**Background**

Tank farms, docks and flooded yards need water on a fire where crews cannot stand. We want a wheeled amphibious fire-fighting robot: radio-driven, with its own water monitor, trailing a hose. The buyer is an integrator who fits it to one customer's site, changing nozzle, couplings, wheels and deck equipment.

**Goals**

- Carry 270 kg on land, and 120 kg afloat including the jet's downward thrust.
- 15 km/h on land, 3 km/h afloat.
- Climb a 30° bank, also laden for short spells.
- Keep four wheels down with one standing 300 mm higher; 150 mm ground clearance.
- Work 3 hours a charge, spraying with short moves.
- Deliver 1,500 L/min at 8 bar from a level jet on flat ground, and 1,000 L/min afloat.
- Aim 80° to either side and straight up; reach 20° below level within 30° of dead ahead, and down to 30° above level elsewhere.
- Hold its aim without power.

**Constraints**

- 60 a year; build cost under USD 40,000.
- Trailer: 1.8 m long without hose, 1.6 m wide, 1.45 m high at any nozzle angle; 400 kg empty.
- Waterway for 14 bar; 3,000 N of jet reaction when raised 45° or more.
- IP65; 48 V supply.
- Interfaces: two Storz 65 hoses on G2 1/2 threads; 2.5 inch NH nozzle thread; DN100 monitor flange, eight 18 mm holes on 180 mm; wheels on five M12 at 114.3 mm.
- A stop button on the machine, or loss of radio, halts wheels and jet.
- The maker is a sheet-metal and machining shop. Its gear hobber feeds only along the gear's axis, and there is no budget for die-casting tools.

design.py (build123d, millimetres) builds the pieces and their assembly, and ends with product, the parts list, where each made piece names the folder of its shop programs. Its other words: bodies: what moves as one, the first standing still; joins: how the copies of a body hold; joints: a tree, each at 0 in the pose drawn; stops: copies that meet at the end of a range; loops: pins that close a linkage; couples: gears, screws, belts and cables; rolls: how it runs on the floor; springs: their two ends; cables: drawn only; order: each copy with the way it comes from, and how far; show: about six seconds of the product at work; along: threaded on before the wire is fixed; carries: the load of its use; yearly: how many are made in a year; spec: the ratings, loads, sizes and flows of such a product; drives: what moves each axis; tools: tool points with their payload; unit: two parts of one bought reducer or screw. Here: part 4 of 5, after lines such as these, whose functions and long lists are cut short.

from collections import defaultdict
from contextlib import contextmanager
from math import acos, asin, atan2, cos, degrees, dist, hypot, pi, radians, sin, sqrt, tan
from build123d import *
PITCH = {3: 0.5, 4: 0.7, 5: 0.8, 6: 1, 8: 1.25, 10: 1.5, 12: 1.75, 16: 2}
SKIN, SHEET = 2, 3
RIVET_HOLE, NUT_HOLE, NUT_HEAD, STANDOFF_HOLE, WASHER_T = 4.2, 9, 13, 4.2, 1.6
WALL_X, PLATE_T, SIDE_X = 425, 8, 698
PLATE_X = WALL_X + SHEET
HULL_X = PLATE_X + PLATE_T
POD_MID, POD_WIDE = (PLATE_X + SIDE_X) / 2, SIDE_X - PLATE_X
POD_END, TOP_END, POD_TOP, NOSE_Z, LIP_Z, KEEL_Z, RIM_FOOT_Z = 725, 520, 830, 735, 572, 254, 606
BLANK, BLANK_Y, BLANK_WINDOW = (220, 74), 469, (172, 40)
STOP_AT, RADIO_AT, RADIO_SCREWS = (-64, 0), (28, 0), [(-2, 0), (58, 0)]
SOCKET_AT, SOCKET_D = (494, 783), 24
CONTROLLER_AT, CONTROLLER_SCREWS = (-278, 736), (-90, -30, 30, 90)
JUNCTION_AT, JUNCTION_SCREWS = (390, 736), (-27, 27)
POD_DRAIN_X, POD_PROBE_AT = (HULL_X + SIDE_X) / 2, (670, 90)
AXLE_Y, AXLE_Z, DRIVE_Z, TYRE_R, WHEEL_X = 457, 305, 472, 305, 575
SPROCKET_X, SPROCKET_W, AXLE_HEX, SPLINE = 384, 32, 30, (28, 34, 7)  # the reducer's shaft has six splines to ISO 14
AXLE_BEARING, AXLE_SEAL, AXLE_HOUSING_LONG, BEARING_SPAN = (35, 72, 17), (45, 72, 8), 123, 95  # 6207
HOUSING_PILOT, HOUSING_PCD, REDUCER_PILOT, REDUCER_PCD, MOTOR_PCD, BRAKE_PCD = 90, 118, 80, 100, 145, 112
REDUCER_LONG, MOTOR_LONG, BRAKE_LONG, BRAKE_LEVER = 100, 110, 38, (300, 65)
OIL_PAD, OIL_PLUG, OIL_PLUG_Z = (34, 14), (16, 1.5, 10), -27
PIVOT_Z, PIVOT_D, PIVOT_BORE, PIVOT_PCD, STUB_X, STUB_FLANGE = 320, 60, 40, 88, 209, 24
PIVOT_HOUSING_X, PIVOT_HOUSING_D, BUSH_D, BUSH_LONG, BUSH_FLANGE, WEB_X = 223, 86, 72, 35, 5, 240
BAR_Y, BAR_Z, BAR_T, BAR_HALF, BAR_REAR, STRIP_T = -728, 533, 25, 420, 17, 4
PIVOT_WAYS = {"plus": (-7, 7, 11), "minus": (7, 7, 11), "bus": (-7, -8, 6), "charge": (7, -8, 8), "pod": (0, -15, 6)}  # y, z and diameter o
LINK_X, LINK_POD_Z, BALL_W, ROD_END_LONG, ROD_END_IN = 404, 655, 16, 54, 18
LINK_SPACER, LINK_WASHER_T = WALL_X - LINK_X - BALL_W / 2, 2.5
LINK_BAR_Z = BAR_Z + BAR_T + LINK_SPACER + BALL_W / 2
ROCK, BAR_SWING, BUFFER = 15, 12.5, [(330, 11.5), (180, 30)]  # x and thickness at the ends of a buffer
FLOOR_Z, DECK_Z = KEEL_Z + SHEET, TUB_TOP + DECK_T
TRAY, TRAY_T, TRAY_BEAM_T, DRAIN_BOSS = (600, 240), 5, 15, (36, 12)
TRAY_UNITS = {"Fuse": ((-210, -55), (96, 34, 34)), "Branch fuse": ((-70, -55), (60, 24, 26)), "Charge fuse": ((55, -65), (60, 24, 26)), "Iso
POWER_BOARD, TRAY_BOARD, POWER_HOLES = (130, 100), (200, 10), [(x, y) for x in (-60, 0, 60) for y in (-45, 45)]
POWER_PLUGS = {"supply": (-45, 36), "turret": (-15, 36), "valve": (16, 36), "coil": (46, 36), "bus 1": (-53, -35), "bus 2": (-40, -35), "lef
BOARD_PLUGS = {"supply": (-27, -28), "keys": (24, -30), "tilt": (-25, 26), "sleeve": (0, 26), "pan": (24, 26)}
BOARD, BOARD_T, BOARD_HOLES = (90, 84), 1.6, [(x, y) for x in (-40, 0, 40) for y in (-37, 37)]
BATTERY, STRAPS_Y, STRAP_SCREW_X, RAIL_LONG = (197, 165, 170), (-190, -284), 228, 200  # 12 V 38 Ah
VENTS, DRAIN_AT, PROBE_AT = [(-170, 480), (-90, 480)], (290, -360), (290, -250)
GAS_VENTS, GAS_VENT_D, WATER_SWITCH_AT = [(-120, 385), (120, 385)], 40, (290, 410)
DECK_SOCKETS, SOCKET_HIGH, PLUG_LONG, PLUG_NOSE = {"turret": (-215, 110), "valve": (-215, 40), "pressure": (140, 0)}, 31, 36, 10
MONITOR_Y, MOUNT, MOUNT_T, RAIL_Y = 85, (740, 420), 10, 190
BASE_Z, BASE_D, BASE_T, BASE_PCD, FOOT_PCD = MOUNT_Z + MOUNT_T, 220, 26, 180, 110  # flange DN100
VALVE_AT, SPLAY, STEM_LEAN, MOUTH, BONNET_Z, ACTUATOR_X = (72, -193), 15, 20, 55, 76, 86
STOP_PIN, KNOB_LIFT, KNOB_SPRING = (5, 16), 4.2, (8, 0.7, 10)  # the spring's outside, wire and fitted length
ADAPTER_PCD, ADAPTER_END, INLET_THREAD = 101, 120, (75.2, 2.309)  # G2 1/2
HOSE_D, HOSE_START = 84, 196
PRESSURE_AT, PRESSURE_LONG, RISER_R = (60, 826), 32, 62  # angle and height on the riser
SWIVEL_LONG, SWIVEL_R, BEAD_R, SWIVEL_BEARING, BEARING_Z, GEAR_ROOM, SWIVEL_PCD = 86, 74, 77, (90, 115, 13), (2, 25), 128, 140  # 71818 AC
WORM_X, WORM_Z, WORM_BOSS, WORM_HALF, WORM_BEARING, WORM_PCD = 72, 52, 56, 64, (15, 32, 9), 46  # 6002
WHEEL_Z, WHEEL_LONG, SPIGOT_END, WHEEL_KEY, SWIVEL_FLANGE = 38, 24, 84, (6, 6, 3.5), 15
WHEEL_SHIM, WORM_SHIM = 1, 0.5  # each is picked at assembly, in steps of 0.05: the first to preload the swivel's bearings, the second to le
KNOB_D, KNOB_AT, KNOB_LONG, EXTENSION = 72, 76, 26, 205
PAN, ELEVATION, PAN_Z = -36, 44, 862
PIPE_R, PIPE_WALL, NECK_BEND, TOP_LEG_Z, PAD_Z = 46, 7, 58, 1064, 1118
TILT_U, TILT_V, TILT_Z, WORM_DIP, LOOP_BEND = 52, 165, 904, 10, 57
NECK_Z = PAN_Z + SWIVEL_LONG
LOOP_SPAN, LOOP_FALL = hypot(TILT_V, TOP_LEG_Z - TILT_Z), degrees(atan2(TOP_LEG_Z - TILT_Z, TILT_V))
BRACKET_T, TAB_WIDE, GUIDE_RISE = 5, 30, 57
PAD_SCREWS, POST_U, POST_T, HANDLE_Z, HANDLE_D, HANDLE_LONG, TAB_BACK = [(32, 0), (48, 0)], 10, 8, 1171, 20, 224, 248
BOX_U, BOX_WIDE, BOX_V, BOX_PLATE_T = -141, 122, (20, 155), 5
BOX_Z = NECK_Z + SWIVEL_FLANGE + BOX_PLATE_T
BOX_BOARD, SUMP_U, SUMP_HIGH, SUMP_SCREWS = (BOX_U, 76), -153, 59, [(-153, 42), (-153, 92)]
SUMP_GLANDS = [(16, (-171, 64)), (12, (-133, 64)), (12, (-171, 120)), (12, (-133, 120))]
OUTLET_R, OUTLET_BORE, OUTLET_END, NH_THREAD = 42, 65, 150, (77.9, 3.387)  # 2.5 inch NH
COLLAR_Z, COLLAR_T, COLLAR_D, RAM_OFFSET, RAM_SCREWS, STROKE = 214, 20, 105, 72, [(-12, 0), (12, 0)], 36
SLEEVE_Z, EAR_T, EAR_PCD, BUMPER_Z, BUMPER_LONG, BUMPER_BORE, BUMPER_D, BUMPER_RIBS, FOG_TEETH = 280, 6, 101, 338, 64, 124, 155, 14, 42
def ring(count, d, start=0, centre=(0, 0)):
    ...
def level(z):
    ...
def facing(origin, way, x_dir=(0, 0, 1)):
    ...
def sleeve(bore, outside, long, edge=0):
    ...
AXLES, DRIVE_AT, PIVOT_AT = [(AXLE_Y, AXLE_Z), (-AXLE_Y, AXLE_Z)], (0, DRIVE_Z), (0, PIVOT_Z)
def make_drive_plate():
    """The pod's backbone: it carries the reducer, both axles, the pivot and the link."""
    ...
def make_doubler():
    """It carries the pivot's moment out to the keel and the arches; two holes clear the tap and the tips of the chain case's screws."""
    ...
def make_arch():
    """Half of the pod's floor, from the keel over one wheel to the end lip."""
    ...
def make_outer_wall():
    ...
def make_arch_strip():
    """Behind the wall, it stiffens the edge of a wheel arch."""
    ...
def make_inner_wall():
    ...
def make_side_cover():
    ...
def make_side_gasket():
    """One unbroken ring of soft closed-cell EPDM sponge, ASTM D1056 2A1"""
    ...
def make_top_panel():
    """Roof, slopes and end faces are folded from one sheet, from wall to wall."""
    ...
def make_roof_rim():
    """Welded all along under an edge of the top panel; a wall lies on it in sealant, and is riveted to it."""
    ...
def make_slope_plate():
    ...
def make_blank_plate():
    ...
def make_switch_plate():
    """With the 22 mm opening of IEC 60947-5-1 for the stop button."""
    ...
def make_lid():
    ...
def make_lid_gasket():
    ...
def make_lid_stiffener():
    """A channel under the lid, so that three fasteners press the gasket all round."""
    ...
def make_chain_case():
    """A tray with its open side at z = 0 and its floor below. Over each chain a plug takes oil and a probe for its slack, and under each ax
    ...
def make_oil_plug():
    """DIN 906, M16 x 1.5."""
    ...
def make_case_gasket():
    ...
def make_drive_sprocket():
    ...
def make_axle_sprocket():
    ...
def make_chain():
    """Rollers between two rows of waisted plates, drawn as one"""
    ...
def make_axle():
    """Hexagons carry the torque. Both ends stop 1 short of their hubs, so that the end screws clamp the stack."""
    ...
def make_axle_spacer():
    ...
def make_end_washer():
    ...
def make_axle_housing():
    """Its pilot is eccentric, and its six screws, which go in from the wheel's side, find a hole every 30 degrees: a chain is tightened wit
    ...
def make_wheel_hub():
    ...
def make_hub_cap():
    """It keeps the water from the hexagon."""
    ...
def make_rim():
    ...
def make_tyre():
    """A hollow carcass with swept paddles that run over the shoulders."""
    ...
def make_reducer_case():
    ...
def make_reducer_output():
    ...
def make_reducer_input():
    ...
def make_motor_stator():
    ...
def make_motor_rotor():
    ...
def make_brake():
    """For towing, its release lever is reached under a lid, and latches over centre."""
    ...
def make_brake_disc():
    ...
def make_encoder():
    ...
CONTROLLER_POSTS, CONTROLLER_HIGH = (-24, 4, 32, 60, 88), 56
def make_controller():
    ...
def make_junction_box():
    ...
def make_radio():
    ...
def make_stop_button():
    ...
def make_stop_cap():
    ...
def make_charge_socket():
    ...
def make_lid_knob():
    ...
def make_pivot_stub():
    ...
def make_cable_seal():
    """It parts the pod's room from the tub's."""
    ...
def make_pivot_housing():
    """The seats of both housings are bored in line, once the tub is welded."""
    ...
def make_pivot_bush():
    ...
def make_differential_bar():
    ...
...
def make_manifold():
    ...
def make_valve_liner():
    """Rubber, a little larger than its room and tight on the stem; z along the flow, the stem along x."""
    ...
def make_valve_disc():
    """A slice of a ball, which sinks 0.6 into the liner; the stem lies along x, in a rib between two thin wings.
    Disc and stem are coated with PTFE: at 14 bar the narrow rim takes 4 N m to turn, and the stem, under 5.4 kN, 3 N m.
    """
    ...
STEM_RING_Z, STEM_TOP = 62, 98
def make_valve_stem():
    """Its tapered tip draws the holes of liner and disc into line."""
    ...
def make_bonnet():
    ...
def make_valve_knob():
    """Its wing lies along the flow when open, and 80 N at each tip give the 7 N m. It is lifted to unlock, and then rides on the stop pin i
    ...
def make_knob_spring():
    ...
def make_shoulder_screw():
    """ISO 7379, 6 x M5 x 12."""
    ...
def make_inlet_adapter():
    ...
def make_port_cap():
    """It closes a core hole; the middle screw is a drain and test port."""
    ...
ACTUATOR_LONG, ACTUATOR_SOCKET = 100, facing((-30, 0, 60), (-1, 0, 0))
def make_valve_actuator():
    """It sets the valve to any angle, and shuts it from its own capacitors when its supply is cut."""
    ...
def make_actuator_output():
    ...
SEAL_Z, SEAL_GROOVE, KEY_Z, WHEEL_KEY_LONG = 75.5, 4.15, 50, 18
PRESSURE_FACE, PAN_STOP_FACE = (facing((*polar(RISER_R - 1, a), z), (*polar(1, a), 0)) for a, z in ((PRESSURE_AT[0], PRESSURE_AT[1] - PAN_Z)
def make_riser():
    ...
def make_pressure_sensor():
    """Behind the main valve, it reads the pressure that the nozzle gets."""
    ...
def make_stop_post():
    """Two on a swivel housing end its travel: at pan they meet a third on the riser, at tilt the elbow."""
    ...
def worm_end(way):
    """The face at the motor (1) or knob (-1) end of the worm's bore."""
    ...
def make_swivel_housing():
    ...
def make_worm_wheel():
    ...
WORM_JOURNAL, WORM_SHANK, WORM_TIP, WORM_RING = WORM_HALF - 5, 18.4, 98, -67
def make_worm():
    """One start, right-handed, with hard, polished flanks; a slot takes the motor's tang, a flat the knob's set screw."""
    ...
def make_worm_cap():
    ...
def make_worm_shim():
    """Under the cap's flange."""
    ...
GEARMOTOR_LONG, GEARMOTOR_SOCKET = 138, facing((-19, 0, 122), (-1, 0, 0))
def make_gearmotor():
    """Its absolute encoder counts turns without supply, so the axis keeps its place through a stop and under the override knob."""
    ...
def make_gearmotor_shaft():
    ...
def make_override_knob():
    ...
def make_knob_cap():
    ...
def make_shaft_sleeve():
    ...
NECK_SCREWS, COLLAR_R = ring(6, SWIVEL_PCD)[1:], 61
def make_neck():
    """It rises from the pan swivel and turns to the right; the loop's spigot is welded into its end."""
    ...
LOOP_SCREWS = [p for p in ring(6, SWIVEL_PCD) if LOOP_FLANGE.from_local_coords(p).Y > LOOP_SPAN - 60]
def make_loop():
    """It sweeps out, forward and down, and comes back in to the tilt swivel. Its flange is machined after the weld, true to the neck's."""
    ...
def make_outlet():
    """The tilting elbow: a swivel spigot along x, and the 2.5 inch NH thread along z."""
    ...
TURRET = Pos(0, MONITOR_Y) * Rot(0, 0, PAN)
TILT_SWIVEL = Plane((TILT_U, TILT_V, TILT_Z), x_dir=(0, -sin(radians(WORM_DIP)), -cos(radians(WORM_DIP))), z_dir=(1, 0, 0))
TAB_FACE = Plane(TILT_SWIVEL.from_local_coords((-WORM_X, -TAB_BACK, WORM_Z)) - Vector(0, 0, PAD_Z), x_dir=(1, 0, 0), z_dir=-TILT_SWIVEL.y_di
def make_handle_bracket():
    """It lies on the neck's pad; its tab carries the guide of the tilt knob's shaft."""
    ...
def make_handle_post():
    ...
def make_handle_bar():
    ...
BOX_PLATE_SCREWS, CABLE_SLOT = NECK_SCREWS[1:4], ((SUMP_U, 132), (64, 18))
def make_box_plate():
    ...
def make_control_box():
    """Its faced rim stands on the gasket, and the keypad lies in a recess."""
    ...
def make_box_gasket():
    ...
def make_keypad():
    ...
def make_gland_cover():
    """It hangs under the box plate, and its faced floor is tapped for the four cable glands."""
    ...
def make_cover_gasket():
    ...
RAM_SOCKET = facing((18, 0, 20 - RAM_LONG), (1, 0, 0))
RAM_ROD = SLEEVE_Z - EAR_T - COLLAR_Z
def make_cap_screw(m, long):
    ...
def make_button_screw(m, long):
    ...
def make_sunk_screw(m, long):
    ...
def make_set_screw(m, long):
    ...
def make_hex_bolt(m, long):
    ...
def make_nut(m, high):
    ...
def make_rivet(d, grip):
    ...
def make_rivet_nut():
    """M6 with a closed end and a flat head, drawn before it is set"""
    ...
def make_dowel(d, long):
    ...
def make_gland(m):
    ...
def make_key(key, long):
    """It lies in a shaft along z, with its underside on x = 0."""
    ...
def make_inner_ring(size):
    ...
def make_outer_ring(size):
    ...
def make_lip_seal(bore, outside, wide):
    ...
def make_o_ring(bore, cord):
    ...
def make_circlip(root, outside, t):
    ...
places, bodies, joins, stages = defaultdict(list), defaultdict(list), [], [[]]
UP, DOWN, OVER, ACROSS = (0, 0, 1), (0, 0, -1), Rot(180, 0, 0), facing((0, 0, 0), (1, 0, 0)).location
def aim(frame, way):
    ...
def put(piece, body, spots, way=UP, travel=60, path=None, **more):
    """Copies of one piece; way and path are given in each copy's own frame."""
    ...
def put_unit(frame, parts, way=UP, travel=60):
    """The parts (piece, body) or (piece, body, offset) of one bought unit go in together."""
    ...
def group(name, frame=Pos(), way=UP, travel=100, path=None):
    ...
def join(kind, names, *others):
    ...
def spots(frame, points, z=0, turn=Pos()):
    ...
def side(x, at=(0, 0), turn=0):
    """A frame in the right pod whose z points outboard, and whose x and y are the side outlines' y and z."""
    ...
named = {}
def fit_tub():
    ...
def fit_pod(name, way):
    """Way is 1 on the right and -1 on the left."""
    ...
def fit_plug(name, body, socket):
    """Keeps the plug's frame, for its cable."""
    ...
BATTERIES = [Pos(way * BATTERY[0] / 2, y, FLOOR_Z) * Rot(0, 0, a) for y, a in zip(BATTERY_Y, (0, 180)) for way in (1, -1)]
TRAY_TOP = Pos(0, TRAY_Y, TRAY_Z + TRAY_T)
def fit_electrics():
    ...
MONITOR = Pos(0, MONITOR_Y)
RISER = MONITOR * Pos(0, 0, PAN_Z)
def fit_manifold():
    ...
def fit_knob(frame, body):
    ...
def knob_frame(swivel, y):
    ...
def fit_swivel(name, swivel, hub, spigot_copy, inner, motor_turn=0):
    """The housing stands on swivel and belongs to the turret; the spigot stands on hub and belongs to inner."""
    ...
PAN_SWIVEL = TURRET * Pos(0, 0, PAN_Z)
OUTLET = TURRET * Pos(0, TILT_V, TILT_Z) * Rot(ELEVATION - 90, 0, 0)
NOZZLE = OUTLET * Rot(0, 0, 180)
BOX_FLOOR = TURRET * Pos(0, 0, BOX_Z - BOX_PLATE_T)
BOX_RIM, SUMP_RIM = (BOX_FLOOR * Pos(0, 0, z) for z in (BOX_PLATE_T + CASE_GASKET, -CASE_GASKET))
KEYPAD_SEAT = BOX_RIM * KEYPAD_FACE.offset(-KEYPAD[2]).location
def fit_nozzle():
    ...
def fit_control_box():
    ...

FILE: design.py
def fit_turret():
    neck, tilt = TURRET * Pos(0, 0, NECK_Z), TURRET * TILT_SWIVEL.location
    fit_swivel("pan", PAN_SWIVEL, RISER, "Riser-1", "tub", 120)
    fit_knob(knob_frame(PAN_SWIVEL, KNOB_AT), "pan worm")
    with group("waterway"):
        with group("waterway weldment"):
            join("weld", put("Neck", "turret", neck), put("Loop", "turret", TURRET * Pos(NECK_BEND, 0, TOP_LEG_Z) * Rot(-LOOP_FALL, 0, 0), (1, 0, 0)))
        with group("tilt swivel", tilt, path=[(0, 0, -25), (0, 200, 0)]):
            elbow = put("Outlet", "outlet", OUTLET)
            fit_swivel("tilt", tilt, OUTLET * facing((TILT_U, 0, 0), (1, 0, 0), (0, 1, 0)).location, elbow, "outlet")
            coupling = knob_frame(tilt, WORM_TIP - 18)
            put("Shaft sleeve", "tilt worm", coupling, travel=30)
            put("Set screw M5x6", "tilt worm", coupling * facing((-10, 0, 9), (-1, 0, 0)).location, travel=20)
        put("Cap screw M6x25", "turret", spots(tilt, LOOP_SCREWS, SWIVEL_LONG + SWIVEL_FLANGE), travel=30)
    put("Cap screw M6x25", "turret", spots(neck, NECK_SCREWS[::4], SWIVEL_FLANGE), travel=30)
    fit_control_box()
    put("Cap screw M6x30", "turret", spots(neck, BOX_PLATE_SCREWS, SWIVEL_FLANGE + BOX_PLATE_T), travel=35)
    pad, handle = TURRET * Pos(0, 0, PAD_Z), TURRET * side(POST_U, (0, HANDLE_Z))
    with group("handle bracket"):
        with group("handle weldment"):
            bracket = put("Handle bracket", "turret", pad)
            stem = put("Handle post", "turret", pad * side(POST_U - POST_T / 2, (0, BRACKET_T)), (0, 1, 0))
            bar = put("Handle bar", "turret", handle, travel=130)
            join("weld", stem, bracket, bar)
        guide = pad * TAB_FACE.offset(-2 * BRACKET_T).location
        with group("shaft guide", guide, DOWN, 30):
            strip = put("Shaft guide", "turret", guide)
            join("press", put("Guide bush", "turret", guide * Pos(0, 0, BRACKET_T)), strip)
        put("Button screw M6x10", "turret", guide * Pos(0, GUIDE_RISE, 2 * BRACKET_T), travel=20)
    put("Button screw M6x14", "turret", spots(pad, PAD_SCREWS, BRACKET_T), travel=20)
    join("press", put("Grip", "turret", [handle * turn * Pos(0, 0, POST_T / 2) for turn in (Pos(), OVER)], travel=120), bar)
    put("Knob shaft", "tilt worm", knob_frame(tilt, WORM_TIP), travel=220)
    put("Set screw M5x6", "tilt worm", coupling * facing((-10, 0, 27), (-1, 0, 0)).location, travel=20)
    fit_knob(knob_frame(tilt, KNOB_AT + EXTENSION), "tilt worm")
    fit_nozzle()


HOSE_TAIL = MONITOR * facing(branch(1).offset(HOSE_START).origin, UP, branch(1).z_dir.cross(Vector(UP))).location


def fit_hose():
    put("Fixed coupling", "tub", MONITOR * branch(-1).offset(ADAPTER_END).location)
    mouth = branch(1).offset(ADAPTER_END)
    with group("hose", MONITOR * mouth.location):
        coupling, _ = put_unit(MONITOR * mouth.location, [("Hose coupling", "tub"), ("Coupling guard", "tub")])
        hose = put("Fire hose", "tub", HOSE_TAIL, (0, 1, 0))
        join("press", hose, coupling)  # pushed over the ribbed tail, where the wire holds it
        join("tie", put("Hose binding", "tub", [MONITOR * branch(1).offset(HOSE_START + s).location for s in (8, 22, 36)], in_place="wound"), hose)


fit_tub()
fit_pod("right", 1)
fit_pod("left", -1)
fit_electrics()
put("Monitor rail", "tub", spots(MONITOR, [(0, -RAIL_Y), (0, RAIL_Y)], DECK_Z))
with group("monitor"):
    fit_manifold()
    fit_turret()
put("Hex bolt M10x55", "tub", spots(MONITOR, MOUNT_BOLTS, BASE_Z), travel=60)
for lead, at in DECK_SOCKETS.items():
    fit_plug(lead, "tub", Pos(*at, DECK_Z + SOCKET_HIGH))
fit_hose()


# ---------------------------------------------------------------- product
ORANGE, BLACK, SILVER, ANODISED, PTFE, STAINLESS = "#ee5a12 paint", "#1b1b1d paint", "#a3a5a6 paint", "#1c1c1e anodised", "#222325 ptfe", "stainless steel"
AL_SHEET, AL_BAR, AL_CAST, INOX, POM, EPDM = "aluminium 5052-H32", "aluminium 6061-T6", "aluminium A356", "stainless steel 304", "acetal (POM)", "rubber EPDM"


def made(material, finish, *names, **more):
    return {name: {"folder": name.lower().replace(" ", "_"), "material": material, "finish": finish, **more} for name in names}


def bought(name, finish, grams, *threads, material="steel", **more):
    return {"bought": name, "finish": finish, "material": material, "grams": grams, **({"threads": list(threads)} if threads else {}), **more}


def thread(male, d, z0, z1, at=(0, 0), pitch=None):
    return {"male": male, "d": d, "pitch": pitch or PITCH[d], "from": [*at, z0], "to": [*at, z1]}


def nose_thread(socket):
    return {"male": True, "d": 12, "pitch": 1, "from": list(socket.origin), "to": list(socket.offset(PLUG_NOSE).origin)}


def planned(*threads):
    return {"threads": list(threads)}


STANDARDS = {"Cap screw": "ISO4762", "Button screw": "ISO7380", "Sunk screw": "ISO10642", "Set screw": "ISO4026", "Hex bolt": "ISO4017", "Nut": "ISO4032", "Thin nut": "ISO4035", "Lock nut": "ISO7040", "Rivet": "RIVET", "O-ring": "ORING", "Gland": "GLAND", "Washer": "ISO7089", "Standoff": "STANDOFF"}
STANDARD_FINISH = {"O-ring": "black rubber", "Gland": "black plastic", "Rivet": "aluminium"}
MOTOR, REDUCER, BRAKE = "PMAC traction motor 48 V 4.5 kW 5000 rpm with thermistor", "planetary reducer 19:1, size 115, 450 N m peak, with ISO 14 spline shaft", "spring-applied brake 24 V 25 W 23 N m with latching release lever"
WHEEL, ROD_END, GEARMOTOR = "ATV wheel 8 x 8 with paddle tyre 24 x 10-8", "rod end ISO 12240-4 M12 male, stainless", "DC gear motor 24 V 60 W 240 rpm 1.6 N m with batteryless multi-turn absolute encoder, SSI, IP67"
ACTUATOR, RAM, STOP, STORZ = "modulating quarter-turn valve actuator 24 V 30 W 25 N m, CAN, fail-safe shut, with override knob", "linear actuator 24 V 10 W 400 N, 40 mm stroke, with potentiometer", "emergency stop button 22 mm, 2 NC, 10 A, IP67", "Storz 65 coupling pair, G2 1/2 to hose tail"
ISOLATOR, SWIVEL_RACE = "rotary battery isolator switch 48 V 400 A, 600 A peak, with detents and 8 mm extension shaft", "sealed stainless angular contact ball bearing 71818 AC 90 x 115 x 13"
ROD_TIP = {"male": True, "d": 12, "pitch": PITCH[12], "from": [22, 0, 0], "to": [ROD_END_LONG, 0, 0]}

pieces = {
    **made(AL_SHEET, ORANGE, "Drive plate", "Doubler", "Arch", "Outer wall", "Arch strip", "Side cover", "Top panel", "Roof rim", "Slope plate", "Blank plate", "Switch plate", "Lid"),
    **made(AL_SHEET, ORANGE, "Tub bottom", "Tub side", "Bulkhead", "Pivot web", "Transom", "Deck", "Rear cover", "Front cover", "Shelf"),
    **made(AL_SHEET, BLACK, "Inner wall", "Box plate"),
    **made(AL_SHEET, "aluminium", "Tray", "Battery strap", "Lid stiffener", "Skirt strip"),
    **made(AL_BAR, ORANGE, "Pivot housing", "Cross beam", "Tray beam", "Battery rail", "Drain boss"),
    **made(AL_BAR, ANODISED, "Axle housing", "Pivot stub", "Differential bar", "Hitch", "Link rod", "Monitor rail", "Monitor plate", "Port cap", "Bonnet", "Riser", "Worm cap", "Override knob", "Sleeve", "Sleeve ear", "Baffle", "Spider", "Valve knob"),
    **made(AL_BAR, ANODISED, "Inlet adapter", **planned(thread(False, INLET_THREAD[0], ADAPTER_END - MOUTH, ADAPTER_END - MOUTH - 22, pitch=INLET_THREAD[1]))),
    **made(AL_BAR, ANODISED, "Nozzle barrel", **planned(thread(False, NH_THREAD[0], 124, 147, pitch=NH_THREAD[1]))),
    **made(AL_BAR, "aluminium", "Ram collar"),
    **made(AL_BAR, SILVER, "Base flange"),
    **made("aluminium 7075-T6", ANODISED, "Wheel hub"),
    **made(AL_CAST, ORANGE, "Chain case"),
    **made(AL_CAST, SILVER, "Manifold", "Neck", "Loop"),
    **made(AL_CAST, SILVER, "Pan housing", folder="swivel_housing"),
    **made(AL_CAST, BLACK, "Tilt housing", folder="swivel_housing"),
    **made(AL_CAST, BLACK, "Control box", "Gland cover"),
    **made(AL_CAST, BLACK, "Outlet", **planned(thread(True, NH_THREAD[0], 124, OUTLET_END, pitch=NH_THREAD[1]))),
    **made("steel C45", "blackened steel", "Drive sprocket", "Axle sprocket"),
    **made("alloy steel 42CrMo4", "blackened steel", "Axle"),
    **made(INOX, STAINLESS, "Axle spacer", "End washer", "Knob spring", "Stop post", "Worm shim", "Flow ring", "Shaft sleeve", "Knob shaft", "Shaft guide", "Handle bracket", "Handle post", "Handle bar"),
    **made("stainless steel 420", STAINLESS, "Bar pin", "Link spacer", "Worm"),
    **made("stainless steel 420", PTFE, "Valve stem"),
    **made(INOX, PTFE, "Valve disc"),
    **made(INOX, STAINLESS, "Baffle stem", **planned(thread(True, 10, -3.2, -20))),
    **made("phosphor bronze", "bronze", "Worm wheel", "Bar bush"),
    **made(POM, "black plastic", "Pivot bush", "Rubbing strip"),
    **made("acrylic", "white plastic", "Knob cap"),
    **made(EPDM, "black rubber", "Valve liner", "Bumper", "Buffer"),
    **made("foam", "black rubber", "Side gasket", "Lid gasket", "Rear gasket", "Front gasket", "Battery pad"),  # closed-cell EPDM
    **made("rubber NBR", "black rubber", "Case gasket", "Box gasket", "Cover gasket"),
    **made("FR4", "green", "Control board", "Power board"),
    **{name: {"bought": f"{STANDARDS[kind]} {size}", "finish": STANDARD_FINISH.get(kind, STAINLESS)} for name in places for kind, _, size in [name.rpartition(" ")] if kind in STANDARDS and size[-1].isdigit()},
    "Stop pin": {"bought": "ISO2338 5x16", "finish": STAINLESS},
    "Rivet nut": bought("closed-end rivet nut M6, aluminium", "aluminium", 3, thread(False, 6, -5, -17), material="aluminium"),
    "Shoulder screw": bought("shoulder screw ISO 7379 6 x M5 x 12, stainless", STAINLESS, 6, thread(True, 5, 0, -9.5), material=INOX),
    "Bearing 6002 inner ring": {"bought": "BEARING 6002"},
    "Bearing 6002 outer ring": {"bought": "BEARING 6002"},
    "Bearing 6207 inner ring": bought("ball bearing 6207-2RS 35 x 72 x 17", "steel", 110),
    "Bearing 6207 outer ring": bought("ball bearing 6207-2RS 35 x 72 x 17", "steel", 180),
    "Bearing 71818 inner ring": bought(SWIVEL_RACE, STAINLESS, 110, material=INOX),
    "Bearing 71818 outer ring": bought(SWIVEL_RACE, STAINLESS, 170, material=INOX),
    "Axle seal": bought("lip seal 45 x 72 x 8 NBR", "black rubber", 30, material="rubber NBR"),
    "Hub cap": bought("sealing end cap 52 x 7 NBR", "black rubber", 15, material="rubber NBR"),  # a steel cup under a thin skin of rubber
    "Pivot seal": bought("lip seal 60 x 72 x 8 NBR", "black rubber", 15, material="rubber NBR"),
    "Cable seal": bought("sealing insert 40 x 20 for five cables, NBR", "black rubber", 25, material="rubber NBR"),
    "Circlip 60": bought("circlip DIN 471 60 x 2, stainless", STAINLESS, 13, material=INOX, flexible=True),
    "Circlip 90": bought("snap ring SW 90 x 2, stainless", STAINLESS, 18, material=INOX, flexible=True),
    "Wheel shim": bought("shim ring DIN 988 90 x 110 x 1, stainless", STAINLESS, 25, material=INOX),
    "Key 6x6x18": bought("parallel key DIN 6885 A 6 x 6 x 18, stainless", STAINLESS, 5, material=INOX),
    "Oil plug": bought("socket plug DIN 906 M16 x 1.5, stainless", STAINLESS, 11, thread(True, OIL_PLUG[0], 0, -OIL_PLUG[2], pitch=OIL_PLUG[1]), material=INOX),
    "Chain": bought("roller chain ISO 606 10B-1, 84 links, with joining link", "blackened steel", 1250),
    "Rim": bought(WHEEL, BLACK, 3200),
    "Tyre": bought(WHEEL, "#202020 rubber", 8300, material="rubber NR"),
    "Reducer case": bought(REDUCER, "dark grey paint", 4500, *[thread(False, 8, 0, 16, at) for at in ring(4, REDUCER_PCD, 45)]),
    "Reducer output": bought(REDUCER, "steel", 2000, thread(False, 10, SPROCKET_X - HULL_X + 1, SPROCKET_X - HULL_X + 25)),
    "Reducer input": bought(REDUCER, "steel", 700),
    "Motor stator": bought(MOTOR, "aluminium", 7500, *[thread(False, 8, 0, 18, at) for at in ring(4, MOTOR_PCD, 45)], *[thread(False, 6, MOTOR_LONG, MOTOR_LONG - 15, at) for at in ring(3, BRAKE_PCD, 90)], material="aluminium"),
    "Motor rotor": bought(MOTOR, "steel", 4000),
    "Brake": bought(BRAKE, "zinc steel", 2600, *[thread(False, 4, BRAKE_LONG, BRAKE_LONG - 10, at) for at in ring(2, 42)]),
    "Brake disc": bought(BRAKE, "dark grey plastic", 200),
    "Encoder": bought("sin/cos shaft encoder 5 V", "black plastic", 40, material="PBT-GF30"),
    "Motor controller": bought("sealed PMAC motor controller 48 V, 300 A peak phase current, CAN, with precharge and battery current limit", "aluminium", 1900, *[thread(False, 5, 0, 11, (y, 0)) for y in CONTROLLER_SCREWS], material="aluminium"),
    "Junction box": bought("sealed junction box with 12 terminals and 15 A charging fuse", "grey plastic", 160, *[thread(False, 5, 0, 11, (y, 0)) for y in JUNCTION_SCREWS], material="PC"),
    "Radio receiver": bought("radio receiver 24 V 2 W, CAN, 500 m, with flat antenna, IP67", "black plastic", 130, *[thread(False, 4, 0, 13, (x - RADIO_AT[0], y)) for x, y in RADIO_SCREWS], material="PC"),
    "Stop button": bought(STOP, "black plastic", 45, thread(True, 22, 0, -14, pitch=1.5), material="PA6"),
    "Stop button cap": bought(STOP, "#d01820 plastic", 10, material="PA6"),
    "Button nut": bought("panel nut M22 x 1.5", "black plastic", 3, thread(False, 22, 0, 6, pitch=1.5), material="PA6"),
    "Charge socket": bought("charging socket 48 V 15 A with pilot contact and cap, M24, IP68", "black plastic", 45, thread(True, SOCKET_D, 0, -14, pitch=1.5), material="PA6"),
    "Socket nut": bought("panel nut M24 x 1.5", "black plastic", 4, thread(False, SOCKET_D, 0, 6, pitch=1.5), material="PA6"),
    "Lid knob": bought("fluted thumb screw M6 x 16, stainless stud", "black plastic", 12, thread(True, 6, 0, -16), material="PA6"),
    "Rod end": bought(ROD_END, STAINLESS, 70, ROD_TIP, material=INOX),
    "Rod end ball": bought(ROD_END, STAINLESS, 25, material=INOX),
    "Gas vent": bought("membrane vent M40 x 1.5, 7 cm2, IP66", "black plastic", 30, thread(True, GAS_VENT_D, 0, -12, pitch=1.5), material="PA6"),
    "Gas vent nut": bought("panel nut M40 x 1.5", "black plastic", 7, thread(False, GAS_VENT_D, 0, 7, pitch=1.5), material="PA6"),
    "Water switch": bought("optical level switch 24 V, M16 x 1.5, IP68", "black plastic", 20, thread(True, 16, 0, -16, pitch=1.5), material="PPSU"),
    "Pressure sensor": bought("pressure transmitter 0 to 25 bar, 4 to 20 mA, M10 x 1, IP67", STAINLESS, 35, thread(True, 10, 0, -9, pitch=1), material=INOX),
    "Deck socket": bought("coded M12 panel socket, 12 A, M16 x 1.5, IP68", "nickel", 45, thread(True, 16, 0, -8, pitch=1.5), nose_thread(level(SOCKET_HIGH)), material="brass C360"),
    "Cable plug": bought("coded M12 cable plug with screw ring, 12 A, IP67", "black plastic", 15, thread(False, 12, 2, PLUG_NOSE + 1, pitch=1), material="PA6"),
    "Vent": bought("membrane vent M16 x 1.5, IP68", "black plastic", 12, thread(True, 16, 0, -14, pitch=1.5), material="PA6"),
    "Drain plug": bought("drain plug M16 x 1.5 with bonded seal, stainless", STAINLESS, 35, thread(True, 16, 0, -14, pitch=1.5), material=INOX),
    "Leak probe": bought("water leak probe, two electrodes", "white plastic", 20, material="ABS"),
    "Battery": bought("sealed lead-acid battery 12 V 38 Ah, high rate", "dark grey plastic", 13000, material="ABS"),
    "Fuse": bought("ANL fuse 400 A in its covered holder", "black plastic", 160, material="PBT-GF30"),
    "Branch fuse": bought("MIDI fuse 58 V 20 A in its covered holder", "black plastic", 40, material="PBT-GF30"),
    "Charge fuse": bought("MIDI fuse 58 V 20 A in its covered holder, for charging", "black plastic", 40, material="PBT-GF30"),
    "Isolator": bought(ISOLATOR, "black plastic", 300, material="PBT-GF30"),

    "Isolator shaft": bought(ISOLATOR, STAINLESS, 60, material=INOX),
    "Isolator knob": bought("wing knob for an 8 mm shaft", "#c0281e plastic", 12, {"male": False, "d": 5, "pitch": PITCH[5], "from": [10, 0, 7], "to": [4, 0, 7]}, material="PA6"),
    "Contactor": bought("sealed contactor 48 V 400 A, 600 A peak, coil 24 V 12 W", "black plastic", 700, material="PBT-GF30"),
    "Converter": bought("sealed DC converter 48 V to 24 V 15 A, fused", "aluminium", 600, material="aluminium"),
    "Valve actuator": bought(ACTUATOR, BLACK, 850, nose_thread(ACTUATOR_SOCKET), material="aluminium"),
    "Valve actuator output": bought(ACTUATOR, STAINLESS, 90, material=INOX),
    "Gearmotor": bought(GEARMOTOR, BLACK, 720, nose_thread(GEARMOTOR_SOCKET), material="aluminium"),
    "Gearmotor shaft": bought(GEARMOTOR, "steel", 25),
    "Sleeve ram": bought(RAM, BLACK, 300, *[thread(False, 4, 0, -12, at) for at in RAM_SCREWS], nose_thread(RAM_SOCKET), material="aluminium"),
    "Sleeve ram rod": bought(RAM, STAINLESS, 55, thread(False, 6, RAM_ROD, RAM_ROD - 14), material=INOX),
    "Keypad": bought("membrane keypad, 8 keys, self-adhesive, IP67", "white plastic", 20, material="PC"),
    "Grip": bought("rubber handle grip for a 20 mm bar", "black rubber", 45, material=EPDM),
    "Guide bush": bought("flanged polymer bush 10 x 12 x 5", "black plastic", 1, material=POM),
    "Nozzle gasket": bought("hose gasket 2.5 inch NH, 81 x 65 x 4.8", "black rubber", 10, material=EPDM),
    "Coupling gasket": bought("flat gasket for G2 1/2, 77 x 66 x 3.5", "black rubber", 5, material=EPDM),
    "Bonded seal": bought("bonded seal M8, 8.7 x 14 x 1", STAINLESS, 1, material=INOX),
    "Hose coupling": bought(STORZ, "aluminium", 1300, thread(True, INLET_THREAD[0], 0, -22, pitch=INLET_THREAD[1]), material="aluminium"),
    "Coupling guard": bought(STORZ, "#37408f plastic", 70, material=EPDM),
    "Fixed coupling": bought("Storz 65 fixed coupling, G2 1/2 male", "aluminium", 650, thread(True, INLET_THREAD[0], 0, -22, pitch=INLET_THREAD[1]), material="aluminium"),
    "Fire hose": bought("lined fire hose, size 80, 16 bar", "#e23b3b plastic", 500, material=EPDM),
    "Hose binding": bought("stainless binding wire", "#5a2a22 paint", 12, material=INOX),
}


def spot(frame, *point):
    return (frame * Pos(*point)).position


def cable(d, finish, *runs):
    """Runs are (body, corner, corner, ...); every corner is bent at 3.3 diameters or more."""
    corners = [(run[0], Vector(p)) for run in runs for p in run[1:]]
    legs = [b[1] - a[1] for a, b in zip(corners, corners[1:])]
    turns = [0, *[tan(radians(a.get_angle(b)) / 2) for a, b in zip(legs, legs[1:])], 0]
    room = [leg.length / max(a + b, 1e-6) for leg, a, b in zip(legs, turns, turns[1:])]
    through = [(*corners[0], legs[0])]
    for k, (body, corner) in enumerate(corners[1:-1]):
        a, b, r = legs[k].normalized(), legs[k + 1].normalized(), min(0.98 * room[k], 0.98 * room[k + 1], 6 * d)
        back = r * turns[k + 1]
        through += [(body, corner - a * back, a), (body, corner + (b - a).normalized() * (hypot(r, back) - r), a + b), (body, corner + b * back, b)] if back > 0.01 else [(body, corner, a)]
    through.append((*corners[-1], legs[-1]))
    return {"d": d, "finish": finish, "through": [[body, [round(v, 2) for v in p], [round(v, 4) for v in way.normalized()]] for body, p, way in through]}


def above(point, z):
    return Vector(point.X, point.Y, z)


def hoop(d, finish, a, b, z, body="tub"):
    return cable(d, finish, (body, a, above(a, z), above(b, z), b))


def post(unit, k, aside=0):
    x, y = unit_posts(unit)[k]
    return spot(TRAY_TOP, x, y + aside, TRAY_UNITS[unit][1][2])


def pole(battery, k, aside=0):
    return spot(BATTERIES[battery], BATTERY_POSTS[k][0] + aside, BATTERY_POSTS[k][1], BATTERY[2] + 12)


def tub_plug(name, aside=0):
    return spot(TRAY_TOP * Pos(*TRAY_BOARD) * Pos(aside, 0), *POWER_PLUGS[name], 12 + BOARD_T - TRAY_T)


def plug_tail(name, beyond=0):
    return spot(named[name + " plug"], 0, 0, PLUG_LONG + beyond)


def box_plug(name):
    return spot(BOX_FLOOR * Pos(*BOX_BOARD), *BOARD_PLUGS[name], 12 + BOARD_T)


MAIN, POWER, SIGNAL, LEAD_D, RED, DARK, GREY = 12.5, 11, 6, 8, "#c0281e rubber", "black rubber", "grey rubber"


def pod_cables(name, way):
    body, pod = f"{name} pod", Rot(0, 0, 90 - 90 * way)
    at = lambda *points: (body, *[spot(pod, *p) for p in points])
    face, (y0, z0), motor_x = PLATE_X + CONTROLLER_HIGH, CONTROLLER_AT, HULL_X + REDUCER_LONG + MOTOR_LONG
    posts, plug_y, box = [y0 + y for y in CONTROLLER_POSTS], y0 - 70, (PLATE_X + 40, *JUNCTION_AT)

    def through_pivot(lead, finish, start, high, x, *rest):
        """Down between the bulkheads, out through the seal in the hollow pivot, and up beside the reducer."""
        y, z, d = PIVOT_WAYS[lead]
        drop = spot(pod, x, y, PIVOT_Z + z)
        return cable(d, finish, ("tub", start, above(start, high), above(drop, high), drop, spot(pod, STUB_X - 5, y, PIVOT_Z + z)), at((HULL_X + 2, y, PIVOT_Z + z), *rest))

    leads = [
        through_pivot("plus", RED, post("Contactor", 1, 4 * way), 554, 60, (480, -7, 327), (480, -90, 380), (545, -140, 560), (545, posts[4], z0), (face, posts[4], z0)),
        through_pivot("minus", DARK, pole(1, 0, 4 * way), 496, 40, (496, 7, 327), (496, -104, 380), (560, -156, 560), (560, posts[3], z0), (face, posts[3], z0)),
        through_pivot("bus", GREY, tub_plug(f"bus {(3 - way) // 2}"), 523, 130, (466, -7, 312), (466, -80, 370), (466, -110, 560), (520, -330, 690), (520, plug_y, z0 - 8), (face, plug_y, z0 - 8)),
        through_pivot("charge", RED, post("Charge fuse", 1, 4 * way), 541, 110, (470, 7, 312), (470, 90, 370), (470, 110, 560), (520, 340, 700), (520, box[1] - 24, z0), (box[0], box[1] - 24, z0)),
        through_pivot("pod", GREY, tub_plug(body), 511, 150, (459, 0, 305), (459, 70, 372), (459, 98, 560), (506, 330, 690), (506, box[1] - 24, z0 - 18), (box[0], box[1] - 24, z0 - 18)),
        *[cable(POWER, "#e8731a rubber", at((motor_x - 28, 24 * k - 24, DRIVE_Z + 112), (motor_x - 28, 24 * k - 24, 680 + 16 * k), (590 + 8 * k, posts[2 - k], z0), (face, posts[2 - k], z0))) for k in range(3)],
        cable(5, GREY, at((motor_x + 20, 0, DRIVE_Z + 63.5), (motor_x + 20, 0, 630), (640, plug_y - 12, z0 + 6), (face, plug_y - 12, z0 + 6))),
        cable(5, GREY, at((motor_x + BRAKE_LONG + 3, -15, DRIVE_Z + 22), (motor_x + BRAKE_LONG + 3, -120, 640), (660, plug_y + 12, z0 + 6), (face, plug_y + 12, z0 + 6))),
        cable(LEAD_D, DARK, at((SIDE_X + SHEET - 30, *SOCKET_AT), (600, *SOCKET_AT), (540, box[1], z0), box)),
        cable(SIGNAL, DARK, at((box[0], box[1], z0 + 18), (500, box[1], z0 + 18), (500, box[1] - 60, 790), (515, posts[3], 790), (515, posts[3], z0 + 6), (face, posts[3], z0 + 6))),
        cable(4, GREY, at((*POD_PROBE_AT, FLOOR_Z + 12), (*POD_PROBE_AT, 480), (620, 200, 620), (520, box[1] + 24, z0 + 18), (box[0], box[1] + 24, z0 + 18))),
    ]
    if way > 0:
        stop, radio = ((POD_MID + x, BLANK_Y + y) for x, y in (STOP_AT, RADIO_AT))
        leads += [
            cable(5, RED, at((*stop, POD_TOP + SKIN - 42), (*stop, z0), (PLATE_X + 20, box[1] + 70, z0), (PLATE_X + 20, box[1] + 42, z0))),
            cable(5, GREY, at((*radio, POD_TOP + SKIN), (*radio, 750), (520, box[1] + 24, z0 - 18), (box[0], box[1] + 24, z0 - 18))),
        ]
    return leads


def tub_cables():
    side_of = lambda a, b: a + (b - a).normalized() * 9 - Vector(0, 0, 6)
    probe, afloat, (turret, valve, pressure) = Vector(*PROBE_AT, FLOOR_Z + 12), Vector(*WATER_SWITCH_AT, KEEL_Z + 24), (Vector(*at, DECK_Z - 8) for at in DECK_SOCKETS.values())
    beside_tray, inlet = afloat + Vector(36, 0, 70), spot(SUMP_RIM, *SUMP_GLANDS[0][1], -SUMP_HIGH)
    sensor = lambda beyond: spot(RISER * PRESSURE_FACE.location, 0, 0, PRESSURE_LONG + beyond)
    return [
        *[cable(MAIN, DARK, ("tub", side_of(a, b), side_of(b, a))) for a, b in ((pole(1, 1), pole(0, 0)), (pole(2, 1), pole(3, 0)))],
        hoop(MAIN, DARK, pole(0, 1), pole(2, 0), 482),
        hoop(MAIN, RED, pole(3, 1), post("Fuse", 0), 527),
        hoop(MAIN, RED, post("Fuse", 1), post("Isolator", 0), 549),
        hoop(MAIN, RED, post("Isolator", 1), post("Contactor", 0), 558),
        hoop(SIGNAL, RED, post("Fuse", 1, -6), post("Charge fuse", 0, -6), 510),
        hoop(SIGNAL, RED, post("Isolator", 1, 5), post("Branch fuse", 0), 537),
        hoop(SIGNAL, RED, post("Branch fuse", 1), post("Converter", 0), 522),
        hoop(SIGNAL, DARK, pole(1, 0), post("Converter", 2), 532),
        hoop(4, RED, post("Converter", 1), tub_plug("supply", -2), 510),
        hoop(4, DARK, post("Converter", 3), tub_plug("supply", 2), 517),
        hoop(4, GREY, tub_plug("coil"), post("Contactor", 1, 20) - Vector(0, 0, 10), 545),
        hoop(4, GREY, tub_plug("sensors"), probe, 501),
        cable(4, GREY, ("tub", tub_plug("sensors", 5), above(tub_plug("sensors", 5), 490), above(beside_tray, 490), beside_tray, above(afloat, afloat.Z + 30), afloat)),
        hoop(4, GREY, tub_plug("sensors", -5), pressure, 545),
        hoop(SIGNAL, DARK, tub_plug("valve"), valve, 532),
        hoop(LEAD_D, DARK, tub_plug("turret"), turret, 520),
        cable(4, DARK, ("tub", plug_tail("pressure"), plug_tail("pressure", 20), plug_tail("pressure", 20) + Vector(0, 110, 0), above(sensor(16), 760), sensor(16), sensor(0))),
        hoop(SIGNAL, DARK, plug_tail("valve"), plug_tail("actuator"), plug_tail("valve", 27).Z),
        cable(LEAD_D, DARK, ("tub", plug_tail("turret"), plug_tail("turret", 45), (-290, 190, 700)), ("turret", (-230, 290, 670), above(inlet, inlet.Z - 190), above(inlet, inlet.Z + 36), spot(BOX_FLOOR, SUMP_U - 8, 130, -24), spot(BOX_FLOOR, SUMP_U - 8, 130, 70), above(box_plug("supply"), BOX_Z + 65), box_plug("supply"))),
    ]


def turret_cables():
    at = lambda *point: spot(BOX_FLOOR, *point)

    def out_of_box(name, u, gland):
        """From a plug of the board, through the slot in the box plate, and out of a gland."""
        plug, (_, (gu, gv)) = box_plug(name), SUMP_GLANDS[gland]
        jog = (-22, -22) if gv < 100 else (-10, -36)
        return "turret", plug, above(plug, BOX_Z + 45), at(u, 138, 45 + BOX_PLATE_T), at(u, 138, jog[0]), at(gu, gv, jog[1]), at(gu, gv, -SUMP_HIGH - 66)

    return [
        cable(5, DARK, (*out_of_box("tilt", -174, 2), at(-60, 128, -138), at(60, 128, -146), at(104, 250, -146), plug_tail("tilt", 50), plug_tail("tilt"))),
        cable(5, DARK, (*out_of_box("sleeve", -143, 1), at(-130, 150, -170), at(-110, 260, -200)), ("outlet", plug_tail("sleeve", 40), plug_tail("sleeve"))),
        cable(5, DARK, (*out_of_box("pan", -130, 3), plug_tail("pan", 36), plug_tail("pan"))),
        cable(1, GREY, ("turret", spot(KEYPAD_SEAT, 0, 0, 0), spot(KEYPAD_SEAT, 0, 0, -20), above(box_plug("keys"), BOX_Z + 50), box_plug("keys"))),
    ]


# Supply rails
#   48 V, 280 A: four 12 V batteries, 400 A fuse, isolator and contactor, linked in 50 mm2; then 35 mm2 through each hollow pivot to the pod's motor controller,
#     which takes 140 A at most from the battery, so that the motor's peak torque lasts to half speed
#   48 V, 15 A: either charging socket, by its junction box and the charge fuse, to the battery's side of the isolator, which is off for charging; minus by the controller's post
#   48 V, 20 A: the branch fuse behind the isolator, to the converter
#   24 V, 15 A: the converter, to the power board. Its fuses: turret 10 A and valve 3 A, both behind the stop relay; stop loop 2 A; logic, radio and sensors 2 A
#   3.3 V, 0.5 A: a regulator on each board, for its processor, encoders and keys
# On a board each kind of plug has a size of its own; only bus 1 and bus 2 are alike, and are wired alike
# Traction motor: three 35 mm2 phases from its controller; its brake (24 V, 1 A), encoder and thermistor go to that controller's plug
# Motor controllers: enable and CAN from bus 1 and bus 2
# Stop button: by the plug right pod, in series with the coils of contactor and stop relay. Wheels, turret and valve lose their supply, the brakes close and the valve shuts.
#   The processor senses it, and holds both coils off until it is reset by radio; it also drops them on the radio's own stop button, on loss of the link, and while a charger is plugged in
# Radio receiver: 24 V and CAN by the plug right pod. Each pod's leak probe and charger pilot: by its junction box and its plug
# Pressure sensor, water switch and the tub's leak probe: the plug sensors. The inclinometer is on the power board
# Valve actuator: 24 V and CAN from the plug valve. The processor throttles it, so that the jet's reaction (2 x pressure x gap) stays under what the robot bears:
#   on level land 1050 N below the horizontal, 1350 N from 0, 1750 N from 15, 2500 N from 30 and 3000 N from 45 degrees, which is 80 per cent of what tips or slides it;
#   less on a slope. Afloat it is 600 N from 40 degrees, and below that the valve stays shut
# Control board, in the turret: 24 V and CAN from the plug turret, by a deck socket and a slack lead that follows the pan; keypad on keys
# Tilt motor, pan motor and sleeve ram, with their absolute encoders and potentiometer: the control board's 3.6 A bridges, on the plugs of those names
cables = tub_cables() + pod_cables("right", 1) + pod_cables("left", -1) + turret_cables()

SIDES = (("right", 1, 1), ("left", -1, 2))


def hinge(name, on, frame, **more):
    return {"name": name, "type": "hinge", "on": on, "moves": name, "at": list(frame.position), "axis": aim(frame, UP), **more}


joints = [
    # The ground or the water holds the pods, and the links hold the bar
    hinge("bar", "tub", Pos(0, BAR_Y, BAR_Z), range=[-BAR_SWING, BAR_SWING], holds_by="load"),
    *[hinge(f"{name} pod", "tub", side(way * WALL_X, PIVOT_AT), range=[-ROCK, ROCK], holds_by="load") for name, way, _ in SIDES],
    *[{"name": f"{name} link", "type": "ball", "on": "bar", "moves": f"{name} link", "at": [way * LINK_X, BAR_Y, LINK_BAR_Z], "axis": [0, -BAR_Y, LINK_POD_Z - LINK_BAR_Z]} for name, way, _ in SIDES],
    *[hinge(f"{name} {end} wheel", f"{name} pod", side(way * WHEEL_X, at)) for name, way, _ in SIDES for end, at in zip(("front", "rear"), AXLES)],
    *[hinge(f"{name} {part}", f"{name} pod", side(way * HULL_X, DRIVE_AT)) for name, way, _ in SIDES for part in ("sprocket", "rotor")],
    # The controller keeps the nozzle above -25 degrees, and beyond 35 degrees of pan above +25, where it clears a pod however that rocks
    hinge("pan", "tub", PAN_SWIVEL, moves="turret", range=[-90 - PAN, 90 - PAN]),
    hinge("tilt", "turret", TURRET * TILT_SWIVEL.location, moves="outlet", range=[-45 - ELEVATION, 90 - ELEVATION]),
    *[hinge(f"{name} worm", "turret", swivel * worm_end(1).location) for name, swivel in (("pan", PAN_SWIVEL), ("tilt", TURRET * TILT_SWIVEL.location))],
    hinge("spray", "outlet", NOZZLE * Pos(0, 0, SLEEVE_Z), moves="sleeve", type="slide", range=[-STROKE, 0]),
    hinge("isolator", "tub", Pos(*ISOLATOR_AT, DECK_Z), range=[-90, 0], holds_by=["Isolator shaft-1", "Isolator-1"]),
    hinge("main valve", "tub", MONITOR * stem_frame(0).location, range=[-90, 0]),
    *[hinge(f"{name} valve", "tub", MONITOR * stem_frame(way).location, range=sorted([0, -90 * way]), after={f"{name} knob": KNOB_LIFT}, holds_by=[f"Valve knob-{3 - k}", f"Stop pin-{3 - k}"]) for name, way, k in SIDES],
    *[hinge(f"{name} knob", f"{name} valve", MONITOR * stem_frame(way).offset(STEM_TOP).location, type="slide", range=[0, KNOB_LIFT]) for name, way, _ in SIDES],
]


def copies(name, shape):
    return [spot * shape for spot in places[name]]


if __name__ == "__main__":
    assembly = Compound(children=[
        *copies("Tub bottom", make_tub_bottom()),  # Tub bottom
        *copies("Tub side", make_tub_side()),  # Tub side
        *copies("Bulkhead", make_bulkhead()),  # Bulkhead
        *copies("Pivot web", make_pivot_web()),  # Pivot web
        *copies("Pivot housing", make_pivot_housing()),  # Pivot housing
        *copies("Battery rail", make_battery_rail()),  # Battery rail
        *copies("Drain boss", make_drain_boss()),  # Drain boss
        *copies("Transom", make_transom()),  # Transom
        *copies("Tray beam", make_tray_beam()),  # Tray beam
        *copies("Cross beam", make_cross_beam()),  # Cross beam
        *copies("Shelf", make_shelf()),  # Shelf
        *copies("Deck", make_deck()),  # Deck
        *copies("Rivet nut", make_rivet_nut()),  # Rivet nut
        *copies("Pivot seal", make_lip_seal(PIVOT_D, BUSH_D, 8)),  # Pivot seal
        *copies("Pivot bush", make_pivot_bush()),  # Pivot bush
        *copies("Vent", make_vent()),  # Vent
        *copies("Thin nut M16x1.5", make_nut(16, 8)),  # Thin nut M16x1.5
        *copies("Drain plug", make_drain_plug()),  # Drain plug
        *copies("Leak probe", make_leak_probe()),  # Leak probe
        *copies("Water switch", make_water_switch()),  # Water switch
        *copies("Buffer", make_buffer()),  # Buffer
        *copies("Deck socket", make_deck_socket()),  # Deck socket
        *copies("Gland M16", make_gland(16)),  # Gland M16
        *copies("Gland M12", make_gland(12)),  # Gland M12
        *copies("Hitch", make_hitch()),  # Hitch
        *copies("Sunk screw M8x20", make_sunk_screw(8, 20)),  # Sunk screw M8x20
        *copies("Bar pin", make_bar_pin()),  # Bar pin
        *copies("Lock nut M16", make_nut(16, 19.6)),  # Lock nut M16
        *copies("Differential bar", make_differential_bar()),  # Differential bar
        *copies("Bar bush", make_bar_bush()),  # Bar bush
        *copies("Rubbing strip", make_rubbing_strip()),  # Rubbing strip
        *copies("Washer M6", sleeve(6.4, 12, WASHER_T)),  # Washer M6
        *copies("Button screw M6x14", make_button_screw(6, 14)),  # Button screw M6x14
        *copies("End washer", make_end_washer()),  # End washer
        *copies("Sunk screw M10x25", make_sunk_screw(10, 25)),  # Sunk screw M10x25
        *copies("Link spacer", make_link_spacer()),  # Link spacer
        *copies("Drive plate", make_drive_plate()),  # Drive plate
        *copies("Doubler", make_doubler()),  # Doubler
        *copies("Arch", make_arch()),  # Arch
        *copies("Outer wall", make_outer_wall()),  # Outer wall
        *copies("Arch strip", make_arch_strip()),  # Arch strip
        *copies("Pivot stub", make_pivot_stub()),  # Pivot stub
        *copies("Cable seal", make_cable_seal()),  # Cable seal
        *copies("O-ring 102x2", make_o_ring(102, 2)),  # O-ring 102x2
        *copies("Cap screw M10x30", make_cap_screw(10, 30)),  # Cap screw M10x30
        *copies("Axle", make_axle()),  # Axle
        *copies("Bearing 6207 inner ring", make_inner_ring(AXLE_BEARING)),  # Bearing 6207 inner ring
        *copies("Bearing 6207 outer ring", make_outer_ring(AXLE_BEARING)),  # Bearing 6207 outer ring
        *copies("Axle housing", make_axle_housing()),  # Axle housing
        *copies("Axle seal", make_lip_seal(*AXLE_SEAL)),  # Axle seal
        *copies("O-ring 97x2", make_o_ring(97, 2)),  # O-ring 97x2
        *copies("Wheel hub", make_wheel_hub()),  # Wheel hub
        *copies("Hub cap", make_hub_cap()),  # Hub cap
        *copies("Cap screw M8x20", make_cap_screw(8, 20)),  # Cap screw M8x20
        *copies("Axle spacer", make_axle_spacer()),  # Axle spacer
        *copies("Axle sprocket", make_axle_sprocket()),  # Axle sprocket
        *copies("Reducer case", make_reducer_case()),  # Reducer case
        *copies("Reducer output", make_reducer_output()),  # Reducer output
        *copies("Reducer input", make_reducer_input()),  # Reducer input
        *copies("Motor stator", make_motor_stator()),  # Motor stator
        *copies("Motor rotor", make_motor_rotor()),  # Motor rotor
        *copies("Cap screw M8x30", make_cap_screw(8, 30)),  # Cap screw M8x30
        *copies("Brake", make_brake()),  # Brake
        *copies("Brake disc", make_brake_disc()),  # Brake disc
        *copies("Cap screw M6x50", make_cap_screw(6, 50)),  # Cap screw M6x50
        *copies("Encoder", make_encoder()),  # Encoder
        *copies("Cap screw M4x12", make_cap_screw(4, 12)),  # Cap screw M4x12
        *copies("Drive sprocket", make_drive_sprocket()),  # Drive sprocket
        *copies("Chain", make_chain()),  # Chain
        *copies("Case gasket", make_case_gasket()),  # Case gasket
        *copies("Chain case", make_chain_case()),  # Chain case
        *copies("Oil plug", make_oil_plug()),  # Oil plug
        *copies("Cap screw M6x16", make_cap_screw(6, 16)),  # Cap screw M6x16
        *copies("Inner wall", make_inner_wall()),  # Inner wall
        *copies("Motor controller", make_controller()),  # Motor controller
        *copies("Button screw M5x12", make_button_screw(5, 12)),  # Button screw M5x12
        *copies("Junction box", make_junction_box()),  # Junction box
        *copies("Rivet 5x11", make_rivet(5, 11)),  # Rivet 5x11
        *copies("Charge socket", make_charge_socket()),  # Charge socket
        *copies("Socket nut", make_nut(24, 6)),  # Socket nut
        *copies("Slope plate", make_slope_plate()),  # Slope plate
        *copies("Rivet 4x4", make_rivet(4, 4)),  # Rivet 4x4
        *copies("Rivet 4x5", make_rivet(4, 5)),  # Rivet 4x5
        *copies("Top panel", make_top_panel()),  # Top panel
        *copies("Roof rim", make_roof_rim()),  # Roof rim
        *copies("Switch plate", make_switch_plate()),  # Switch plate
        *copies("Stop button", make_stop_button()),  # Stop button
        *copies("Stop button cap", make_stop_cap()),  # Stop button cap
        *copies("Button nut", make_nut(22, 6)),  # Button nut
        *copies("Radio receiver", make_radio()),  # Radio receiver
        *copies("Blank plate", make_blank_plate()),  # Blank plate
        *copies("Lid gasket", make_lid_gasket()),  # Lid gasket
        *copies("Lid", make_lid()),  # Lid
        *copies("Lid stiffener", make_lid_stiffener()),  # Lid stiffener
        *copies("Hex bolt M6x16", make_hex_bolt(6, 16)),  # Hex bolt M6x16
        *copies("Lid knob", make_lid_knob()),  # Lid knob
        *copies("Link rod", make_link_rod()),  # Link rod
        *copies("Rod end", make_rod_end()),  # Rod end
        *copies("Rod end ball", make_rod_ball()),  # Rod end ball
        *copies("Thin nut M12", make_nut(12, 6)),  # Thin nut M12
        *copies("Hex bolt M12x60", make_hex_bolt(12, 60)),  # Hex bolt M12x60
        *copies("Washer M12", sleeve(13, 24, LINK_WASHER_T)),  # Washer M12
        *copies("Lock nut M12", make_nut(12, 14.4)),  # Lock nut M12
        *copies("Side gasket", make_side_gasket()),  # Side gasket
        *copies("Side cover", make_side_cover()),  # Side cover
        *copies("Button screw M6x16", make_button_screw(6, 16)),  # Button screw M6x16
        *copies("Button screw M6x20", make_button_screw(6, 20)),  # Button screw M6x20
        *copies("Rim", make_rim()),  # Rim
        *copies("Tyre", make_tyre()),  # Tyre
        *copies("Hex bolt M12x20", make_hex_bolt(12, 20)),  # Hex bolt M12x20
        *copies("Circlip 60", make_circlip(PIVOT_D - 3, 70, 2)),  # Circlip 60
        *copies("Hex bolt M12x50", make_hex_bolt(12, 50)),  # Hex bolt M12x50
        *copies("Battery pad", make_battery_pad()),  # Battery pad
        *copies("Battery", make_battery()),  # Battery
        *copies("Battery strap", make_battery_strap()),  # Battery strap
        *copies("Tray", make_tray()),  # Tray
        *copies("Standoff M3x12", sleeve(3, STANDOFF_HOLE, 12)),  # Standoff M3x12
        *copies("Power board", make_power_board()),  # Power board
        *copies("Control board", make_control_board()),  # Control board
        *copies("Cap screw M3x6", make_cap_screw(3, 6)),  # Cap screw M3x6
        *copies("Fuse", make_tray_unit("Fuse")),  # Fuse
        *copies("Button screw M5x10", make_button_screw(5, 10)),  # Button screw M5x10
        *copies("Branch fuse", make_tray_unit("Branch fuse")),  # Branch fuse
        *copies("Charge fuse", make_tray_unit("Charge fuse")),  # Charge fuse
        *copies("Isolator", make_tray_unit("Isolator")),  # Isolator
        *copies("Isolator shaft", make_isolator_shaft()),  # Isolator shaft
        *copies("Contactor", make_tray_unit("Contactor")),  # Contactor
        *copies("Converter", make_tray_unit("Converter")),  # Converter
        *copies("Cap screw M10x20", make_cap_screw(10, 20)),  # Cap screw M10x20
        *copies("Front gasket", make_front_gasket()),  # Front gasket
        *copies("Front cover", make_front_cover()),  # Front cover
        *copies("Skirt strip", make_skirt_strip()),  # Skirt strip
        *copies("Gas vent", make_gas_vent()),  # Gas vent
        *copies("Gas vent nut", make_nut(GAS_VENT_D, 7)),  # Gas vent nut
        *copies("Rear gasket", make_rear_gasket()),  # Rear gasket
        *copies("Rear cover", make_rear_cover()),  # Rear cover
        *copies("Isolator knob", make_isolator_knob()),  # Isolator knob
        *copies("Set screw M5x6", make_set_screw(5, 6)),  # Set screw M5x6
        *copies("Monitor rail", make_monitor_rail()),  # Monitor rail
        *copies("Monitor plate", make_monitor_plate()),  # Monitor plate
        *copies("Base flange", make_base_flange()),  # Base flange
        *copies("Hex bolt M16x55", make_hex_bolt(16, 55)),  # Hex bolt M16x55
        *copies("Nut M16", make_nut(16, 14.8)),  # Nut M16
        *copies("Manifold", make_manifold()),  # Manifold
        *copies("Cap screw M10x40", make_cap_screw(10, 40)),  # Cap screw M10x40

        *copies("Valve liner", make_valve_liner()),  # Valve liner
        *copies("Valve disc", make_valve_disc()),  # Valve disc
        *copies("Valve stem", make_valve_stem()),  # Valve stem
        *copies("O-ring 13x2", make_o_ring(13, 2)),  # O-ring 13x2
        *copies("Bonnet", make_bonnet()),  # Bonnet
        *copies("Sunk screw M5x16", make_sunk_screw(5, 16)),  # Sunk screw M5x16
        *copies("Stop pin", make_dowel(*STOP_PIN)),  # Stop pin
        *copies("Valve knob", make_valve_knob()),  # Valve knob
        *copies("Knob spring", make_knob_spring()),  # Knob spring
        *copies("Shoulder screw", make_shoulder_screw()),  # Shoulder screw
        *copies("Inlet adapter", make_inlet_adapter()),  # Inlet adapter
        *copies("O-ring 79x2", make_o_ring(79, 2)),  # O-ring 79x2
        *copies("Coupling gasket", sleeve(66, 77, 3.5)),  # Coupling gasket
        *copies("Cap screw M6x25", make_cap_screw(6, 25)),  # Cap screw M6x25
        *copies("Port cap", make_port_cap()),  # Port cap
        *copies("O-ring 47x2", make_o_ring(47, 2)),  # O-ring 47x2
        *copies("Bonded seal", sleeve(8.7, 14, 1)),  # Bonded seal
        *copies("Hex bolt M8x12", make_hex_bolt(8, 12)),  # Hex bolt M8x12
        *copies("Button screw M5x16", make_button_screw(5, 16)),  # Button screw M5x16
        *copies("Valve actuator", make_valve_actuator()),  # Valve actuator
        *copies("Valve actuator output", make_actuator_output()),  # Valve actuator output
        *copies("Knob cap", make_knob_cap()),  # Knob cap
        *copies("Riser", make_riser()),  # Riser
        *copies("Pressure sensor", make_pressure_sensor()),  # Pressure sensor
        *copies("Stop post", make_stop_post()),  # Stop post
        *copies("Cable plug", make_cable_plug()),  # Cable plug
        *copies("Cap screw M8x25", make_cap_screw(8, 25)),  # Cap screw M8x25
        *copies("Bearing 71818 inner ring", make_inner_ring(SWIVEL_BEARING)),  # Bearing 71818 inner ring
        *copies("Bearing 71818 outer ring", make_outer_ring(SWIVEL_BEARING)),  # Bearing 71818 outer ring
        *copies("Pan housing", make_swivel_housing()),  # Pan housing
        *copies("Key 6x6x18", make_key(WHEEL_KEY, WHEEL_KEY_LONG)),  # Key 6x6x18
        *copies("Worm wheel", make_worm_wheel()),  # Worm wheel
        *copies("Wheel shim", sleeve(90.1, 110, WHEEL_SHIM)),  # Wheel shim
        *copies("Circlip 90", make_circlip(87.4, 96, 2)),  # Circlip 90
        *copies("O-ring 84x3.5", make_o_ring(84, 3.5)),  # O-ring 84x3.5
        *copies("Worm", make_worm()),  # Worm
        *copies("Bearing 6002 inner ring", make_inner_ring(WORM_BEARING)),  # Bearing 6002 inner ring
        *copies("Bearing 6002 outer ring", make_outer_ring(WORM_BEARING)),  # Bearing 6002 outer ring
        *copies("O-ring 9.5x1.5", make_o_ring(9.5, 1.5)),  # O-ring 9.5x1.5
        *copies("Worm shim", make_worm_shim()),  # Worm shim
        *copies("Worm cap", make_worm_cap()),  # Worm cap
        *copies("Gearmotor", make_gearmotor()),  # Gearmotor
        *copies("Gearmotor shaft", make_gearmotor_shaft()),  # Gearmotor shaft
        *copies("Cap screw M4x14", make_cap_screw(4, 14)),  # Cap screw M4x14
        *copies("Button screw M6x10", make_button_screw(6, 10)),  # Button screw M6x10
        *copies("Override knob", make_override_knob()),  # Override knob
        *copies("Set screw M5x10", make_set_screw(5, 10)),  # Set screw M5x10
        *copies("Neck", make_neck()),  # Neck
        *copies("Loop", make_loop()),  # Loop
        *copies("Outlet", make_outlet()),  # Outlet
        *copies("Tilt housing", make_swivel_housing()),  # Tilt housing
        *copies("Shaft sleeve", make_shaft_sleeve()),  # Shaft sleeve
        *copies("Box plate", make_box_plate()),  # Box plate
        *copies("Box gasket", make_box_gasket()),  # Box gasket
        *copies("Control box", make_control_box()),  # Control box
        *copies("Keypad", make_keypad()),  # Keypad
        *copies("Cover gasket", make_cover_gasket()),  # Cover gasket
        *copies("Gland cover", make_gland_cover()),  # Gland cover
        *copies("Cap screw M4x65", make_cap_screw(4, 65)),  # Cap screw M4x65
        *copies("Cap screw M6x30", make_cap_screw(6, 30)),  # Cap screw M6x30
        *copies("Handle bracket", make_handle_bracket()),  # Handle bracket
        *copies("Handle post", make_handle_post()),  # Handle post
        *copies("Handle bar", make_handle_bar()),  # Handle bar
